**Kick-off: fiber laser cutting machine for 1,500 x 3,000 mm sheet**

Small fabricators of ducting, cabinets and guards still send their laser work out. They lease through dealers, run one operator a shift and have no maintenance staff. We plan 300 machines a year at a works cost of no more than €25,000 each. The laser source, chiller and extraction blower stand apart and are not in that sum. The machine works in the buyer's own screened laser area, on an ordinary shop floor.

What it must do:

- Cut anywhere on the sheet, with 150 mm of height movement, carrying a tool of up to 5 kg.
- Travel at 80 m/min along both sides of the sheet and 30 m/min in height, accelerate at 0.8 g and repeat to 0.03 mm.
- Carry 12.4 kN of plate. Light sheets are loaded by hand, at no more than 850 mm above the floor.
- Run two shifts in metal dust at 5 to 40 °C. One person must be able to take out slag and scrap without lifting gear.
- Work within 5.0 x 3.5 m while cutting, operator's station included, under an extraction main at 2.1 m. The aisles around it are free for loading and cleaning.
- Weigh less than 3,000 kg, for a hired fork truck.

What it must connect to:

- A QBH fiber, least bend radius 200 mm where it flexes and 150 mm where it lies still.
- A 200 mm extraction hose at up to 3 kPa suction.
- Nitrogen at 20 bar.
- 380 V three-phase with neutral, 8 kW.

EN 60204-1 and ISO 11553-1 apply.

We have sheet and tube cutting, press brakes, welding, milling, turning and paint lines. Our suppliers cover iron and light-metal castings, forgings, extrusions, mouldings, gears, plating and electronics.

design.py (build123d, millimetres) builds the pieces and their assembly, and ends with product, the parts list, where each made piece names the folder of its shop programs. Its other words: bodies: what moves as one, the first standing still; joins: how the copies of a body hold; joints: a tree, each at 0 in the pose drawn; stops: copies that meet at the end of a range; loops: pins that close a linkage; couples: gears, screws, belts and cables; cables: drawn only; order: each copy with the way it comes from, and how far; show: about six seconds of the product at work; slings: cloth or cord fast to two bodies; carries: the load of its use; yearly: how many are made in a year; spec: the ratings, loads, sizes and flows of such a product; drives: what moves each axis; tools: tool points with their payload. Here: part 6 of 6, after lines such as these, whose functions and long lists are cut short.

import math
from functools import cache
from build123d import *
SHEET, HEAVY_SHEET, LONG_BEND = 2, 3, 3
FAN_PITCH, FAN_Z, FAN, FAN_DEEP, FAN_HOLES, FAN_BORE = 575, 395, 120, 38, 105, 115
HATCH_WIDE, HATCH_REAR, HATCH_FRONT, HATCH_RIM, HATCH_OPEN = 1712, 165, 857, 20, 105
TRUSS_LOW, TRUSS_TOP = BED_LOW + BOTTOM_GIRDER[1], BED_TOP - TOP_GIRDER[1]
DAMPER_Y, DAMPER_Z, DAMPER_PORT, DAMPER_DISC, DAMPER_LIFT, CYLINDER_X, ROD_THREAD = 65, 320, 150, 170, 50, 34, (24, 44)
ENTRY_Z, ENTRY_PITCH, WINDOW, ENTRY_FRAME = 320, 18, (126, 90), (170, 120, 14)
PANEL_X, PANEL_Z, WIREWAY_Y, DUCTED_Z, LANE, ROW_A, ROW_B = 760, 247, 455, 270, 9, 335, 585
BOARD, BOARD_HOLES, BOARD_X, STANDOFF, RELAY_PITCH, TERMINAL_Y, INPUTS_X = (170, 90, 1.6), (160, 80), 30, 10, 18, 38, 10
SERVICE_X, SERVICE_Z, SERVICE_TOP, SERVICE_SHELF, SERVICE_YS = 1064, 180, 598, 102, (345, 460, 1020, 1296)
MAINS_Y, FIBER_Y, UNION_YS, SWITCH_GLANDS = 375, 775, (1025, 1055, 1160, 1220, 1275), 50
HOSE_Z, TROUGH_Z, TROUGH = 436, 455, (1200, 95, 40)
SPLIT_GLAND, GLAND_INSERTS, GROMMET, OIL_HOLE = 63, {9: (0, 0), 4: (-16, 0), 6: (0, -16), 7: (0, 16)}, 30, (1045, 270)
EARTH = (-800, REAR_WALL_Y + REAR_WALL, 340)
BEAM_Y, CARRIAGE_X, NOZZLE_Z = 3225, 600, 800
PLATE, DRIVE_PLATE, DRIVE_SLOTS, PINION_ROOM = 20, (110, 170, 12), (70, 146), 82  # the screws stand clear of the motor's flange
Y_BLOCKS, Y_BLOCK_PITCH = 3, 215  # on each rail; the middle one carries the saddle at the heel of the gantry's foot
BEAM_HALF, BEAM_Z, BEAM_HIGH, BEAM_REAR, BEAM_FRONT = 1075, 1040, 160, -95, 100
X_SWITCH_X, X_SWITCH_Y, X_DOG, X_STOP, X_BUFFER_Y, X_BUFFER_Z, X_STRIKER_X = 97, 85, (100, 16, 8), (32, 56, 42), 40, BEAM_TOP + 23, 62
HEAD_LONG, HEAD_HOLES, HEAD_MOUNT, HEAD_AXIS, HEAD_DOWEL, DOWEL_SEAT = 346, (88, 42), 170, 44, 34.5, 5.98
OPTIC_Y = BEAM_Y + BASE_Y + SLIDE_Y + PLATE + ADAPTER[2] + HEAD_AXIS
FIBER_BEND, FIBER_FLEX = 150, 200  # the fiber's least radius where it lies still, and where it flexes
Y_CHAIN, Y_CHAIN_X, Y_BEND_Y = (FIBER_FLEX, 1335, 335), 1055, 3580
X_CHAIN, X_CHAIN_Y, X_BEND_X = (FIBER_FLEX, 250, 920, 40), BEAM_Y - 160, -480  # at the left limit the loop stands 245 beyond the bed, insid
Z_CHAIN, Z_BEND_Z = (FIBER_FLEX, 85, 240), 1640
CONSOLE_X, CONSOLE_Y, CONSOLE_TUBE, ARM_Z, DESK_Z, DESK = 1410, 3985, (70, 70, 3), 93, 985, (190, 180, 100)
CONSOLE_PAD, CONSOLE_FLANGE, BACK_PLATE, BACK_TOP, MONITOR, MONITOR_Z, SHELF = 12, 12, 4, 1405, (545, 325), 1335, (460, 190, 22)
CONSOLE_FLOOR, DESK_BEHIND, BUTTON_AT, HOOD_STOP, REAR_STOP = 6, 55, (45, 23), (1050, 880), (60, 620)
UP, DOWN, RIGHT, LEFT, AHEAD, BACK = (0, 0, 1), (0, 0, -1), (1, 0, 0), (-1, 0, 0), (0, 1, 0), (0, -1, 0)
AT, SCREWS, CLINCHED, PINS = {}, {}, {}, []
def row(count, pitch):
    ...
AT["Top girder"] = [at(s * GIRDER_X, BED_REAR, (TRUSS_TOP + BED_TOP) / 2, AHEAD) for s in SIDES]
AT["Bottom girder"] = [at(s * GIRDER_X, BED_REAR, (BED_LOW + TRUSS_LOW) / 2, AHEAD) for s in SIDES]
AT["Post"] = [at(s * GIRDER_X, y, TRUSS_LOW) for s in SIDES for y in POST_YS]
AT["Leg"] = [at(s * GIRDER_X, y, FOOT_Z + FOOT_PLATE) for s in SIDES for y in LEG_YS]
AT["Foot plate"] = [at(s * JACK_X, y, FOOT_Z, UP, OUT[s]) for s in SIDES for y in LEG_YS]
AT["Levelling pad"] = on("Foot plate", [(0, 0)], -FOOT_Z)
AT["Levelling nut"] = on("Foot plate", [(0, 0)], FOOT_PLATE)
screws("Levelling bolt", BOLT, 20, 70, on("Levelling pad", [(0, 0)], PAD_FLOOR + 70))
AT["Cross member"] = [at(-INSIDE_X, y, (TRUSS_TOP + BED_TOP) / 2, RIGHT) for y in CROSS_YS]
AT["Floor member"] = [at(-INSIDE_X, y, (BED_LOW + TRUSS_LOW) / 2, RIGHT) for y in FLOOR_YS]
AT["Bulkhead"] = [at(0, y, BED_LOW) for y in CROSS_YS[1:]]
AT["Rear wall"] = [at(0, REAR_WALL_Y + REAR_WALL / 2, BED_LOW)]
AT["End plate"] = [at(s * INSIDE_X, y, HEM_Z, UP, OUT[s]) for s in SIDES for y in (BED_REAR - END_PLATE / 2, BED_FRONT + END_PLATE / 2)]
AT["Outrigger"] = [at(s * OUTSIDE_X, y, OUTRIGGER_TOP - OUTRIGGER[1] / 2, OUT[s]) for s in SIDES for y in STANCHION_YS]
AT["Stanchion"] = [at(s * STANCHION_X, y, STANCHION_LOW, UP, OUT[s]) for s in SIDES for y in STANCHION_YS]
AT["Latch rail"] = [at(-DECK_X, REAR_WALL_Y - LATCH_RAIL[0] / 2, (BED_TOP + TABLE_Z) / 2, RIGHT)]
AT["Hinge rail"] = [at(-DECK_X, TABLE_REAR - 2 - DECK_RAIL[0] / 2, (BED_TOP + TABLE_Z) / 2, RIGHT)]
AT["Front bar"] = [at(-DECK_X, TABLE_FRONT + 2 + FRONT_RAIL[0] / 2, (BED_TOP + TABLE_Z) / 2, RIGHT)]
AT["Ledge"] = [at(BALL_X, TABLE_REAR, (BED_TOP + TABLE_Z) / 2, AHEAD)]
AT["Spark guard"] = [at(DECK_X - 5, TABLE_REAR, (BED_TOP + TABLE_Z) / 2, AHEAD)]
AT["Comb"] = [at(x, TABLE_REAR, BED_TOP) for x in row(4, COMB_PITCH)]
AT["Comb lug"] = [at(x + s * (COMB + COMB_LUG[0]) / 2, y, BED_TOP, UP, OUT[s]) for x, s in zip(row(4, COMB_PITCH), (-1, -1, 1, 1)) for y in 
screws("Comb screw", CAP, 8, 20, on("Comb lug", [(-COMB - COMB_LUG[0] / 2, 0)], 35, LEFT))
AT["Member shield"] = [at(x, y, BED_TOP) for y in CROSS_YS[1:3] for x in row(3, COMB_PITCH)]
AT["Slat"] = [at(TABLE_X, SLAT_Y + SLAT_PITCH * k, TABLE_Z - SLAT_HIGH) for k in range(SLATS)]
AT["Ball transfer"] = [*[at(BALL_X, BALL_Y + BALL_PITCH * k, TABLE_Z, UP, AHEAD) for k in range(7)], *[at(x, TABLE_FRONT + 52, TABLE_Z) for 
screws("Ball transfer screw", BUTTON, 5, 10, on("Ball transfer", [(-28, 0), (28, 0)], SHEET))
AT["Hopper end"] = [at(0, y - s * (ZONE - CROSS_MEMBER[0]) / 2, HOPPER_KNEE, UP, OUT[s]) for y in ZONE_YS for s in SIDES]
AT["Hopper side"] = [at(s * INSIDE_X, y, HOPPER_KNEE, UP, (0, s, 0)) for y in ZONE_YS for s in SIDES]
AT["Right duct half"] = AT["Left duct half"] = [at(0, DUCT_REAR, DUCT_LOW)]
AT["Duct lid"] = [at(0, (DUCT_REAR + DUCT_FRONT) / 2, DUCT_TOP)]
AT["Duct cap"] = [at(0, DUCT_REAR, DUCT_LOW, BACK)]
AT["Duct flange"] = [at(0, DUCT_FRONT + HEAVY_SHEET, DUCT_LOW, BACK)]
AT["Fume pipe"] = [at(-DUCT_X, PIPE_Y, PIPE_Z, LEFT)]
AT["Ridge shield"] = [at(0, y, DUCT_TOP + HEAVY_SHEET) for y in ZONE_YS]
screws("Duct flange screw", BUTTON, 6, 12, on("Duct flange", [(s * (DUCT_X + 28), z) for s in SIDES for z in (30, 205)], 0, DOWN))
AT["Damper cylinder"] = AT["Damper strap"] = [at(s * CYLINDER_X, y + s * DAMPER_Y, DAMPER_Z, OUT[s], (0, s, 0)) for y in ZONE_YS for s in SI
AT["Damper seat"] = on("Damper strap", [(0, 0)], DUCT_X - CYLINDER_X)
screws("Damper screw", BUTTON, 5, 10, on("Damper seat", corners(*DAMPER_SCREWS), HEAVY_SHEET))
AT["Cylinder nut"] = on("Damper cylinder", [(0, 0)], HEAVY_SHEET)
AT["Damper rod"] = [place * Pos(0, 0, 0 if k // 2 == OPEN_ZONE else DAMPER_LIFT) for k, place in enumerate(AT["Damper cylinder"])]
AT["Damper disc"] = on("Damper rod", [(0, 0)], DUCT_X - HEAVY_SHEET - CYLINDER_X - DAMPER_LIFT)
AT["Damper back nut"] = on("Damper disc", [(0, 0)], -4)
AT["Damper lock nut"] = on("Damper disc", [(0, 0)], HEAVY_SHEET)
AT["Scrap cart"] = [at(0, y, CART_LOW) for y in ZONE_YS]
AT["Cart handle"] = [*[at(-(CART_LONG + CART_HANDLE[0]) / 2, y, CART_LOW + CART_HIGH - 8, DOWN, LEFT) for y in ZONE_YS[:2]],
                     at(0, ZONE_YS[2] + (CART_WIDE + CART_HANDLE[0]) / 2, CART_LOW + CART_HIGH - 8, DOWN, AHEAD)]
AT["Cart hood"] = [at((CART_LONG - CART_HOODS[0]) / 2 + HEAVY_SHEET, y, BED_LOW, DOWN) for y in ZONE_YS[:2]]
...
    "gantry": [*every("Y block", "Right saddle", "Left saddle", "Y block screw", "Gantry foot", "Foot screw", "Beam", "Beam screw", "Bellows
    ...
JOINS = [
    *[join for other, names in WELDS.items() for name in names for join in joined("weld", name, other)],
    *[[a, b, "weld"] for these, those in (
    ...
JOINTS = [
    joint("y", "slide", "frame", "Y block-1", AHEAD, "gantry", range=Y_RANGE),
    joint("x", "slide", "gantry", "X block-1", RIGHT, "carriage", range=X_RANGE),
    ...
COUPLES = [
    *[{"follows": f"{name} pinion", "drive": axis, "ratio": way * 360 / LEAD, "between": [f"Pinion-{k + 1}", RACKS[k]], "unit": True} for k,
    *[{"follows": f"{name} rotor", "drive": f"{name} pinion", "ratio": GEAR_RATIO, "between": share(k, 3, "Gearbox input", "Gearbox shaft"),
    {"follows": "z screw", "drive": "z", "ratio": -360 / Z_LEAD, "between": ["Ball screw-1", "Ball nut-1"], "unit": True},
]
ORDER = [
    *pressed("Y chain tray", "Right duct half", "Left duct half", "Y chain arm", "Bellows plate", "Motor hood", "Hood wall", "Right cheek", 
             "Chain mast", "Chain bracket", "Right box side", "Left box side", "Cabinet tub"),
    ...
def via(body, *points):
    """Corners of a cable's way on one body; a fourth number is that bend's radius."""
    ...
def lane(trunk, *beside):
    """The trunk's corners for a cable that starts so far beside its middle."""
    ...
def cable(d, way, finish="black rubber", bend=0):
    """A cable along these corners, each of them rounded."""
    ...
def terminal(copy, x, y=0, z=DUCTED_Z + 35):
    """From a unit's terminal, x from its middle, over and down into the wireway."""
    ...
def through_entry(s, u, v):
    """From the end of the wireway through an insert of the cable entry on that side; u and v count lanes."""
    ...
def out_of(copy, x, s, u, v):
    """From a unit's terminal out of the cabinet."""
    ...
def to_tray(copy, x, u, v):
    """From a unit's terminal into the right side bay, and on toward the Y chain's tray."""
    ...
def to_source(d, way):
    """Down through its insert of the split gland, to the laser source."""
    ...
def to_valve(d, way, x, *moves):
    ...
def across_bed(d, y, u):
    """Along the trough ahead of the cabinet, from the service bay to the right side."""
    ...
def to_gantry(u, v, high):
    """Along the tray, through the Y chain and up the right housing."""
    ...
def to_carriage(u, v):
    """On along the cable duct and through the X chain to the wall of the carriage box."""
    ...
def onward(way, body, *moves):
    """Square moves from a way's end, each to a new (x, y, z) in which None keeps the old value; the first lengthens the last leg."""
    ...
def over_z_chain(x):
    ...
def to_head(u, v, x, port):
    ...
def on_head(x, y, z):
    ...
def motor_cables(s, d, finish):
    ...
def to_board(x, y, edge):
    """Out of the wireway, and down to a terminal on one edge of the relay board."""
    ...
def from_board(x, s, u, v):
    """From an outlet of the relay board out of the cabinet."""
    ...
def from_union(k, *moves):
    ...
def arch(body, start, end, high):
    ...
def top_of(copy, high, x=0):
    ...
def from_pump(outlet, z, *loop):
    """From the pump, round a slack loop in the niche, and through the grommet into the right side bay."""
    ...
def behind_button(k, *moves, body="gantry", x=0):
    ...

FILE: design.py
def oil_line(k):
    """From the side of a distributor, through the plate, to a block's end cap."""
    distributor, port = AT["Oil distributor"][k // Y_BLOCKS], OIL_PORTS[k].position
    outlet = min(((distributor * Pos(x, y, 13)).position for x in row(3, 16) for y in row(2, 16)), key=lambda point: (point - port).length)
    away = distributor.y_axis.direction * (outlet - distributor.position).dot(distributor.y_axis.direction)
    elbow, over = outlet + away * 2.5, port + (0, 0, 13)
    way = (outlet, elbow, over) if (over - elbow).length > 10 else (outlet, over)
    return via("gantry" if k < len(AT["Y block"]) else "carriage", *map(tuple, (*way, port - (0, 0, PLATE + 1.5))))


def to_console(copy, x, k):
    low = TRUSS_LOW + 10
    return onward(out_of(copy, x, 1, k / 2, 2), "frame", (997, None, None)) + lane(via(
        "frame", (997, 560, 356), (997, 620, 356), (997, 1100, low), (997, CONSOLE_Y, low), (835, CONSOLE_Y, low),
        (835, CONSOLE_Y, ARM_Z), (CONSOLE_X, CONSOLE_Y, ARM_Z), (CONSOLE_X, CONSOLE_Y, DESK_Z + 25)), 0, 0, 5 * k)


EARTHED, ORANGE, YELLOW, BLUE, CLEAR = "green rubber", "orange rubber", "yellow rubber", "blue plastic", "white plastic"
SWITCH_OUTLET = (-SERVICE_X, MAINS_Y + SWITCH_GLANDS, 405)
PORT_X, COIL_X = SERVICE_FACE - 27, SERVICE_FACE - 72
AIR_PORTS = [[(*top_of(cylinder, cap)[:2], DAMPER_Z - 13.5) for cylinder in share(zone, 3, "Damper cylinder")] for zone in range(3) for cap in (-8, -102)]
#   380 V 3~ 25 A: mains gland, enclosed main switch, breaker, two contactors in series, terminal strip; the neutral runs past them to the strip.
#   Earth goes to its own screw in the bed, on to the strip, and from there to the gantry, the hatch and the electrical plate.
#   220 V from each phase to neutral, behind the contactors: the four servo drives, each behind its own breaker (C13, and C6 for Z). Each feeds its motor
#   (orange, with earth and the Z brake's pair) and reads its encoder (grey). The computer's motion card commands them over one bus cable, from drive to drive.
#   24 V 10 A, from the power supply behind the control breaker and ahead of the contactors, through fuse terminals: computer, monitor, height controller, safety relay and three fans.
#   24 V 3.1 A, through a contact of the safety relay: the relay board. The Z drive's own brake output works its brake relay;
#   the card works those of two gas valves, three damper valves, the oil pump and the laser's enable line.
#   Seven limit switches go to the motion card, those on the carriage through the sensor box; the head's sensor goes to the height controller; the card sets the proportional gas valve.
#   Four emergency stops in series with the screen's door switch, and the hatch switch, each open the safety relay. It drops both contactors and the relay board, and two more of its contacts
#   open the laser source's two-channel interlock: the drives brake their motors, the Z brake sets, and gas and laser go off. The start button resets it.
CABLES = [
    cable(14, via("frame", (-SERVICE_X, MAINS_Y, SERVICE_Z - 30), (-SERVICE_X, MAINS_Y, SWITCH_OUTLET[2]))),
    cable(4, via("frame", top_of("Earth lug-1", 4, 20), top_of("Earth lug-1", 4, 50), (-750, 400, EARTH[2]))
          + onward(through_entry(-1, 1.5, 1)[1:], "frame", (-SERVICE_X, None, None), (None, SWITCH_OUTLET[1], None), SWITCH_OUTLET), EARTHED),
    cable(4, via("frame", top_of("Earth lug-1", 4, 20), top_of("Earth lug-1", 4, 485), (-315, ROW_A - 17, EARTH[2]), (-315, ROW_A - 17, PANEL_Z + 45)), EARTHED),
    cable(12, via("frame", (-708, ROW_A - 32, PANEL_Z + 75), (-708, ROW_A - 32, 385), (-708, WIREWAY_Y + 2.5 * ENTRY_PITCH, 385))
          + onward(through_entry(-1, 2.5, 2)[1:], "frame", (-SERVICE_X, None, None), (None, SWITCH_OUTLET[1], None), SWITCH_OUTLET)),
    *[cable(d, terminal(a, x, y) + terminal(b, x_b, y)[::-1]) for d, y, a, x, b, x_b in (
        (8, -14, "Breaker-1", 0, "Contactor-1", -15), (8, 0, "Contactor-1", -5, "Contactor-2", 15), (8, 14, "Contactor-2", 0, "Terminal strip-1", -90),
        (8, -22, "Breaker-1", 18, "Control breaker-1", 9), (5, -6, "Control breaker-1", -9, "Power supply-1", -26), (5, -14, "Power supply-1", 0, "Terminal strip-1", -70), (4, 22, "Contactor-1", 15, "Safety relay-1", -8),
        (4, -7, "Contactor-2", -15, "Safety relay-1", 0), (4, 7, "Safety relay-1", 8, "Terminal strip-1", -60),
        *[link for k, (breaker, drive) in enumerate(zip(every("Drive breaker", "Z drive breaker"), every("Servo drive", "Z servo drive")))
          for link in ((8, 9 * k - 22, "Terminal strip-1", 60 + 10 * k, breaker, -9), (8, 9 * k - 22, breaker, 9, drive, -8))],
        (5, -20, "Computer-1", 108, "Z servo drive-1", 24), (5, 20, "Z servo drive-1", -16, "Servo drive-3", 32), *[(5, 20, f"Servo drive-{k + 1}", -34, f"Servo drive-{k}", 32) for k in (2, 1)],
        (4, 13, "Terminal strip-1", 40, "Computer-1", -100), (4, 18, "Terminal strip-1", 30, "Height controller-1", -52), (5, 23, "Height controller-1", 26, "Computer-1", -76))],
    *[cable(d, terminal(unit, x, y, DUCTED_Z + 22) + to_board(x_b, y, edge)) for d, y, unit, x, x_b, edge in (
        (4, -20, "Safety relay-1", -4, -60, -1), (6, -12, "Computer-1", -50, INPUTS_X, -1), (4, -4, "Z servo drive-1", 16, -63, 1),
        (4, 4, "Z servo drive-1", 0, INPUTS_X - 20, -1))],
    cable(4, onward(from_board(45, 1, -2.5, 2), "frame", (OIL_HOLE[0], None, None))
          + from_pump((0, 58, 53), OIL_HOLE[1] + 6, (1030, 59, 490, 40), (1030, 1, 400, 60), (900, 1, 380, 60), (900, 1, 240, 60), (OIL_HOLE[0], 20, 240))[::-1], CLEAR),
    # the valves in the service bay
    to_valve(5, from_board(9, -1, 0.5, 0), COIL_X - 8, (None, 1060, None), (PORT_X, 1110, None), (None, 1155, None)),
    to_valve(5, from_board(-36, -1, 1.5, 0), COIL_X, (None, UNION_YS[2], HOSE_Z), (None, None, 361)),
    to_valve(4, out_of("Computer-1", 52, -1, 2.5, 0), COIL_X + 8, (None, 1100, HOSE_Z), (None, None, 361)),
    # the laser's enable line, its control cable, which brings the chiller's alarm too, and its two-channel interlock, with four more cores for the screen's door switch
    to_source(4, from_board(63, -1, -2.5, -1)),
    to_source(6, out_of("Computer-1", -26, -1, -1.5, -1)),
    to_source(7, out_of("Safety relay-1", -20, -1, -0.5, -1)),
    cable(4, onward(via("frame", top_of("Hatch switch-1", 6), top_of("Hatch switch-1", 60)), "frame", (None, None, 520), (-480, ROW_A - 42, None), (None, None, PANEL_Z + 115))),
    # earth wires of the gantry, the hatch (with slack to open) and the electrical plate
    cable(4, to_tray("Terminal strip-1", 0, -0.5, 0) + onward(to_gantry(-0.5, 0, 720), "gantry", (None, None, 730), top_of("Earth lug-2", 48, 50), top_of("Earth lug-2", 4, 50), top_of("Earth lug-2", 4, 20)), EARTHED),
    cable(4, terminal("Terminal strip-1", -50, 12) + via("frame", (-380, WIREWAY_Y + 12, 305), (-380, WIREWAY_Y + 12, 420), (-380, 735, 420), (-380, 735, 660), (-450, 735, 660), (-450, 735, 470))
          + via("hatch", top_of("Earth lug-3", 227, 50), top_of("Earth lug-3", 4, 50), top_of("Earth lug-3", 4, 20)), EARTHED),
    cable(4, terminal("Terminal strip-1", 20)[:2] + via("frame", top_of("Earth lug-4", 125, 50), top_of("Earth lug-4", 4, 50), top_of("Earth lug-4", 4, 20)), EARTHED),
    *[cable(3, terminal("Terminal strip-1", 10 * k - 40, 20) + via("frame", (x, WIREWAY_Y + 20, DUCTED_Z + 35), (x, WIREWAY_Y + 20, FAN_Z), (x, SHEET + FAN_DEEP, FAN_Z))) for k, x in enumerate(x + FAN_BORE / 2 + 1 for x in row(3, FAN_PITCH))],
    cable(8, to_console("Computer-1", 76, -1) + via("frame", (CONSOLE_X, DESK_REAR + 32, 1120), (CONSOLE_X, DESK_REAR + 32, MONITOR_Z - MONITOR[1] / 2))),
    # emergency stops and the start button
    cable(5, to_console("Safety relay-1", 4, 1) + via("frame", top_of("Button contacts-1", -88), top_of("Button contacts-1", -45))),
    cable(4, via("frame", *[top_of(f"Button contacts-{k}", high, -5) for k, high in ((1, -45), (1, -70), (5, -70), (5, -45))])),
    cable(5, to_tray("Safety relay-1", 18, 2.5, -1) + to_gantry(2.5, -1, 820) + behind_button(2, (1092, None, None), (None, 3110, 820), x=5)[::-1]),
    cable(5, behind_button(2, (None, None, 930), (1092, None, None), (None, BEAM_Y + 35, BEAM_Z), x=-5) + behind_button(3, (-1092, None, None), (None, BEAM_Y + 35, BEAM_Z))[::-1]),
    cable(5, onward(out_of("Safety relay-1", -13, -1, -2.5, 0), "frame", (-950, None, None), (None, 315, OIL_HOLE[1]), (-OIL_HOLE[0], None, None), (None, REAR_STOP[0], None),
                    (None, None, REAR_STOP[1]), top_of("Button contacts-4", -45))),
    *motor_cables(1, 8, ORANGE), *motor_cables(-1, 5, "grey rubber"),
    # limit switches
    cable(5, to_tray("Computer-1", 0, 0.5, 0) + onward(to_gantry(0.5, 0, 720), "gantry", (None, None, 740), top_of("Y limit switch-1", 58), top_of("Y limit switch-1", 6))),
    cable(3, arch("gantry", top_of("Y limit switch-1", 6, -4), top_of("Y limit switch-2", 6), 710)),
    cable(3, via("gantry", top_of("Y limit switch-1", 6, 4), top_of("Y limit switch-1", 150, 4), *[(s * 975, y, BEAM_Z) for s, y in ((1, 3085), (1, BEAM_Y - 20), (-1, BEAM_Y - 20), (-1, 3085))],
                 top_of("Y limit switch-3", 150), top_of("Y limit switch-3", 6))),
    cable(5, to_tray("Computer-1", 26, 2.5, 1) + onward(to_carriage(2.5, 1), "carriage", (CARRIAGE_X - 61, None, None), top_of("Sensor box-1", 80, 14), top_of("Sensor box-1", 24, 14))),
    cable(3, arch("carriage", top_of("Sensor box-1", 24, -4), top_of("X limit switch-2", 6), 1240)),
    cable(3, onward(via("carriage", *[top_of("Sensor box-1", 24, 5)] * 2), "carriage", (None, None, 1240), (CARRIAGE_X + X_SWITCH_X, None, None), top_of("X limit switch-1", 55), top_of("X limit switch-1", 6))),
    *[cable(3, onward(via("carriage", *[top_of("Sensor box-1", 24, -13)] * 2), "carriage", (None, None, high), (BOX_LEFT + 9, BEAM_Y - 60, None), (None, Z_Y + y, None),
                      (None, Z_Y + y, top_of(switch, 8)[2] + 30), top_of(switch, 7))) for switch, y, high in zip(copies("Z limit switch"), (15, 37), (1255, 1265))],
    # head: height signal, fiber, cutting gas, cooling water out and back
    cable(4, to_tray("Height controller-1", 0, 1.5, 1) + to_head(1.5, 1, -20, (-38, 0, 250))),
    cable(9, via("frame", (-SERVICE_X, FIBER_Y, SERVICE_Z - 30), (-SERVICE_X, FIBER_Y, HOSE_Z)) + across_bed(9, FIBER_Y, -2.5) + onward(
        to_carriage(-2.5, 0), "carriage", (BOX_RIGHT - 9.5, None, None), (None, BEAM_Y, 1502), (None, BEAM_Y + 211, None), (None, None, 1200), (None, OPTIC_Y - 2 * Z_CHAIN[0], None),
        (CARRIAGE_X, None, 1370)) + over_z_chain(0) + via("slide", on_head(0, 0, HEAD_LONG + 90)), YELLOW, FIBER_BEND),
    cable(8, via("frame", (PORT_X, 1070, 340), (PORT_X, 1035, 340), (PORT_X, 1035, HOSE_Z), (PORT_X, 845, HOSE_Z)) + across_bed(8, 845, -1.5) + to_head(-1.5, 0, 10, (0, -28, 286)), BLUE),
    cable(6, from_union(0, (None, None, HOSE_Z), (None, 825, None)) + across_bed(6, 825, 1.5) + to_head(1.5, 0, -10, (-21, 0, HEAD_LONG + 26)), BLUE),
    cable(6, via("slide", on_head(21, 0, HEAD_LONG + 26), on_head(21, 0, 400), on_head(22, 44, 400), on_head(22, 44, 340), on_head(22, 20, 300), on_head(22, 20, 280)), BLUE),
    cable(6, from_union(1, (None, None, HOSE_Z + 7), (None, 810, None)) + across_bed(6, 810, 1.5) + to_head(1.5, -1, 20, (-22, 20, 280)), BLUE),
    # oxygen, nitrogen and air
    *[cable(8, from_union(k, (None, None, 225), (PORT_X, None, 285), (None, None, 310)), BLUE) for k in (2, 3)],
    cable(8, from_union(4, (None, None, 500), (None, 1245, None)), BLUE),
    # each zone's valve has two PTFE tubes in glass sleeves, to open and to shut, which branch to both of its cylinders
    *[cable(4, onward(lane(via("frame", *[(SERVICE_FACE - 12, y, z) for y, z in ((1155, 520), (1005, 520), (1005, 425))], (-950, 1005, 425), (-800, 1050, 340), (-300, 1050, 246), (0, 1050, 246), (0, 1100, 246)),
                           5 * (k // 2 - 1), 0, 5 * (k % 2 - 0.5)), "frame", (None, right[1], None), right), CLEAR) for k, (right, _) in enumerate(AIR_PORTS)],
    *[cable(4, arch("frame", *ports, 270 + 8 * (k % 2)), CLEAR) for k, ports in enumerate(AIR_PORTS)],
    # oil to the three distributors, and from them to the racks, the Y blocks and the upper X blocks; the other blocks and the ball nut are greased by hand
    cable(4, from_pump((-58, 44, 80), OIL_HOLE[1], (835, 32, 470), (835, 6, 330, 60), (940, 6, 310, 60), (1060, 6, 460, 40), (1060, 70, 440, 30))
          + onward(to_gantry(2.5, 0, 720), "gantry", (None, None, 760), top_of("Oil distributor-1", 78, -16), top_of("Oil distributor-1", 22, -16)), CLEAR),
    cable(4, via("gantry", top_of("Oil distributor-1", 22, -5), top_of("Oil distributor-1", 200, -5), (Y_CHAIN_X - 2.5 * LANE, X_CHAIN_Y, 1000))
          + onward(to_carriage(2.5, 0), "carriage", (CARRIAGE_X - 36, None, None), top_of("Oil distributor-3", 80, -5), top_of("Oil distributor-3", 22, -5))[4:], CLEAR),
    cable(4, via("gantry", top_of("Oil distributor-1", 22, 5), top_of("Oil distributor-1", 200, 5), *[(s * 1012, y, BEAM_Z) for s, y in ((1, 3085), (1, BEAM_Y + 20), (-1, BEAM_Y + 20), (-1, 3085))],
                 top_of("Oil distributor-2", 200, 5), top_of("Oil distributor-2", 22, 5)), CLEAR),

    *[cable(4, oil_line(k), CLEAR) for k in range(len(OIL_PORTS))],
    *[cable(4, arch(body, top_of(distributor, 22, 16), tuple(port.position - (0, 0, PLATE + 4)), port.position.Z + 42), CLEAR)
      for body, distributor, port in zip(("gantry", "gantry", "carriage"), copies("Oil distributor"), RACK_PORTS)],
]

product = {
    "name": "Fiber laser cutting machine 1500 x 3000, three-axis gantry robot",
    "yearly": 300,
    "pieces": {**{name: {"folder": name.lower().replace(" ", "_"), "material": material, "finish": finish} for (material, finish), names in MADE.items() for name in names}, **BOUGHT},
    "bodies": BODIES,
    "joins": JOINS,
    "joints": JOINTS,
    "stops": [{"joint": "hatch", "at": HATCH_OPEN, "between": ["Hinge moving leaf-1", "Hinge fixed leaf-1"]}],
    "loops": [{"between": [f"spring tube {k}", "hatch"], "at": numbers(place_of(f"Gas spring tube-{k}").position), "axis": list(LEFT)} for k in (1, 2)],
    "couples": COUPLES,
    "drives": [
        *[{"joint": "y", "by": [SERVOS[k], ROTORS[k]], "rated": 1070, "peak": 3200, "speed": 1330} for k in range(2)],
        {"joint": "x", "by": [SERVOS[2], ROTORS[2]], "rated": 715, "peak": 2140, "speed": 1330},
        {"joint": "z", "by": ["Z servo-1", "Z servo rotor-1"], "rated": 720, "peak": 2150, "speed": 500, "brake": True},
        *[{"joint": f"damper {k + 1}", "by": share(k, 6, "Damper cylinder", "Damper rod"), "rated": 130, "peak": 155, "speed": 200} for k in range(6)],
    ],
    "tools": [{"on": "Nozzle-1", "at": [CARRIAGE_X, OPTIC_Y, NOZZLE_Z], "payload_kg": 5}],
    # Bellows and energy chains fold between two bodies but never come taut
    "slings": [*[[copy, "frame", "gantry"] for copy in every("Rear bellows", "Front bellows", "Y chain")],
               *[[copy, "gantry", "carriage"] for copy in every("Left bellows", "Right bellows", "X chain")], ["Z chain-1", "carriage", "slide"]],
    "cables": CABLES,
    "order": ORDER,
    "show": [
        {"move": {"z": -97}, "seconds": 0.6},
        {"move": {"x": -700}, "seconds": 1.2},
        {"move": {"y": -700, "damper 3": DAMPER_LIFT, "damper 4": DAMPER_LIFT, "damper 5": -DAMPER_LIFT, "damper 6": -DAMPER_LIFT}, "seconds": 1.2},
        {"move": {"x": 0}, "seconds": 1.2},
        {"move": {"y": 0, "damper 3": 0, "damper 4": 0, "damper 5": 0, "damper 6": 0}, "seconds": 1.2},
        {"move": {"z": 0}, "seconds": 0.6},
    ],
    "carries": [{"on": copies("Slat"), "newtons": 12400}],
    "spec": {"grams": 2690000,
             "volts": 380, "watts": 8000, "flows": [{"of": "nitrogen", "bar": 20, "in": list(on_head(0, -28, 283)), "out": list(on_head(0, 0, 3)), "bore": 1.5}]},
}
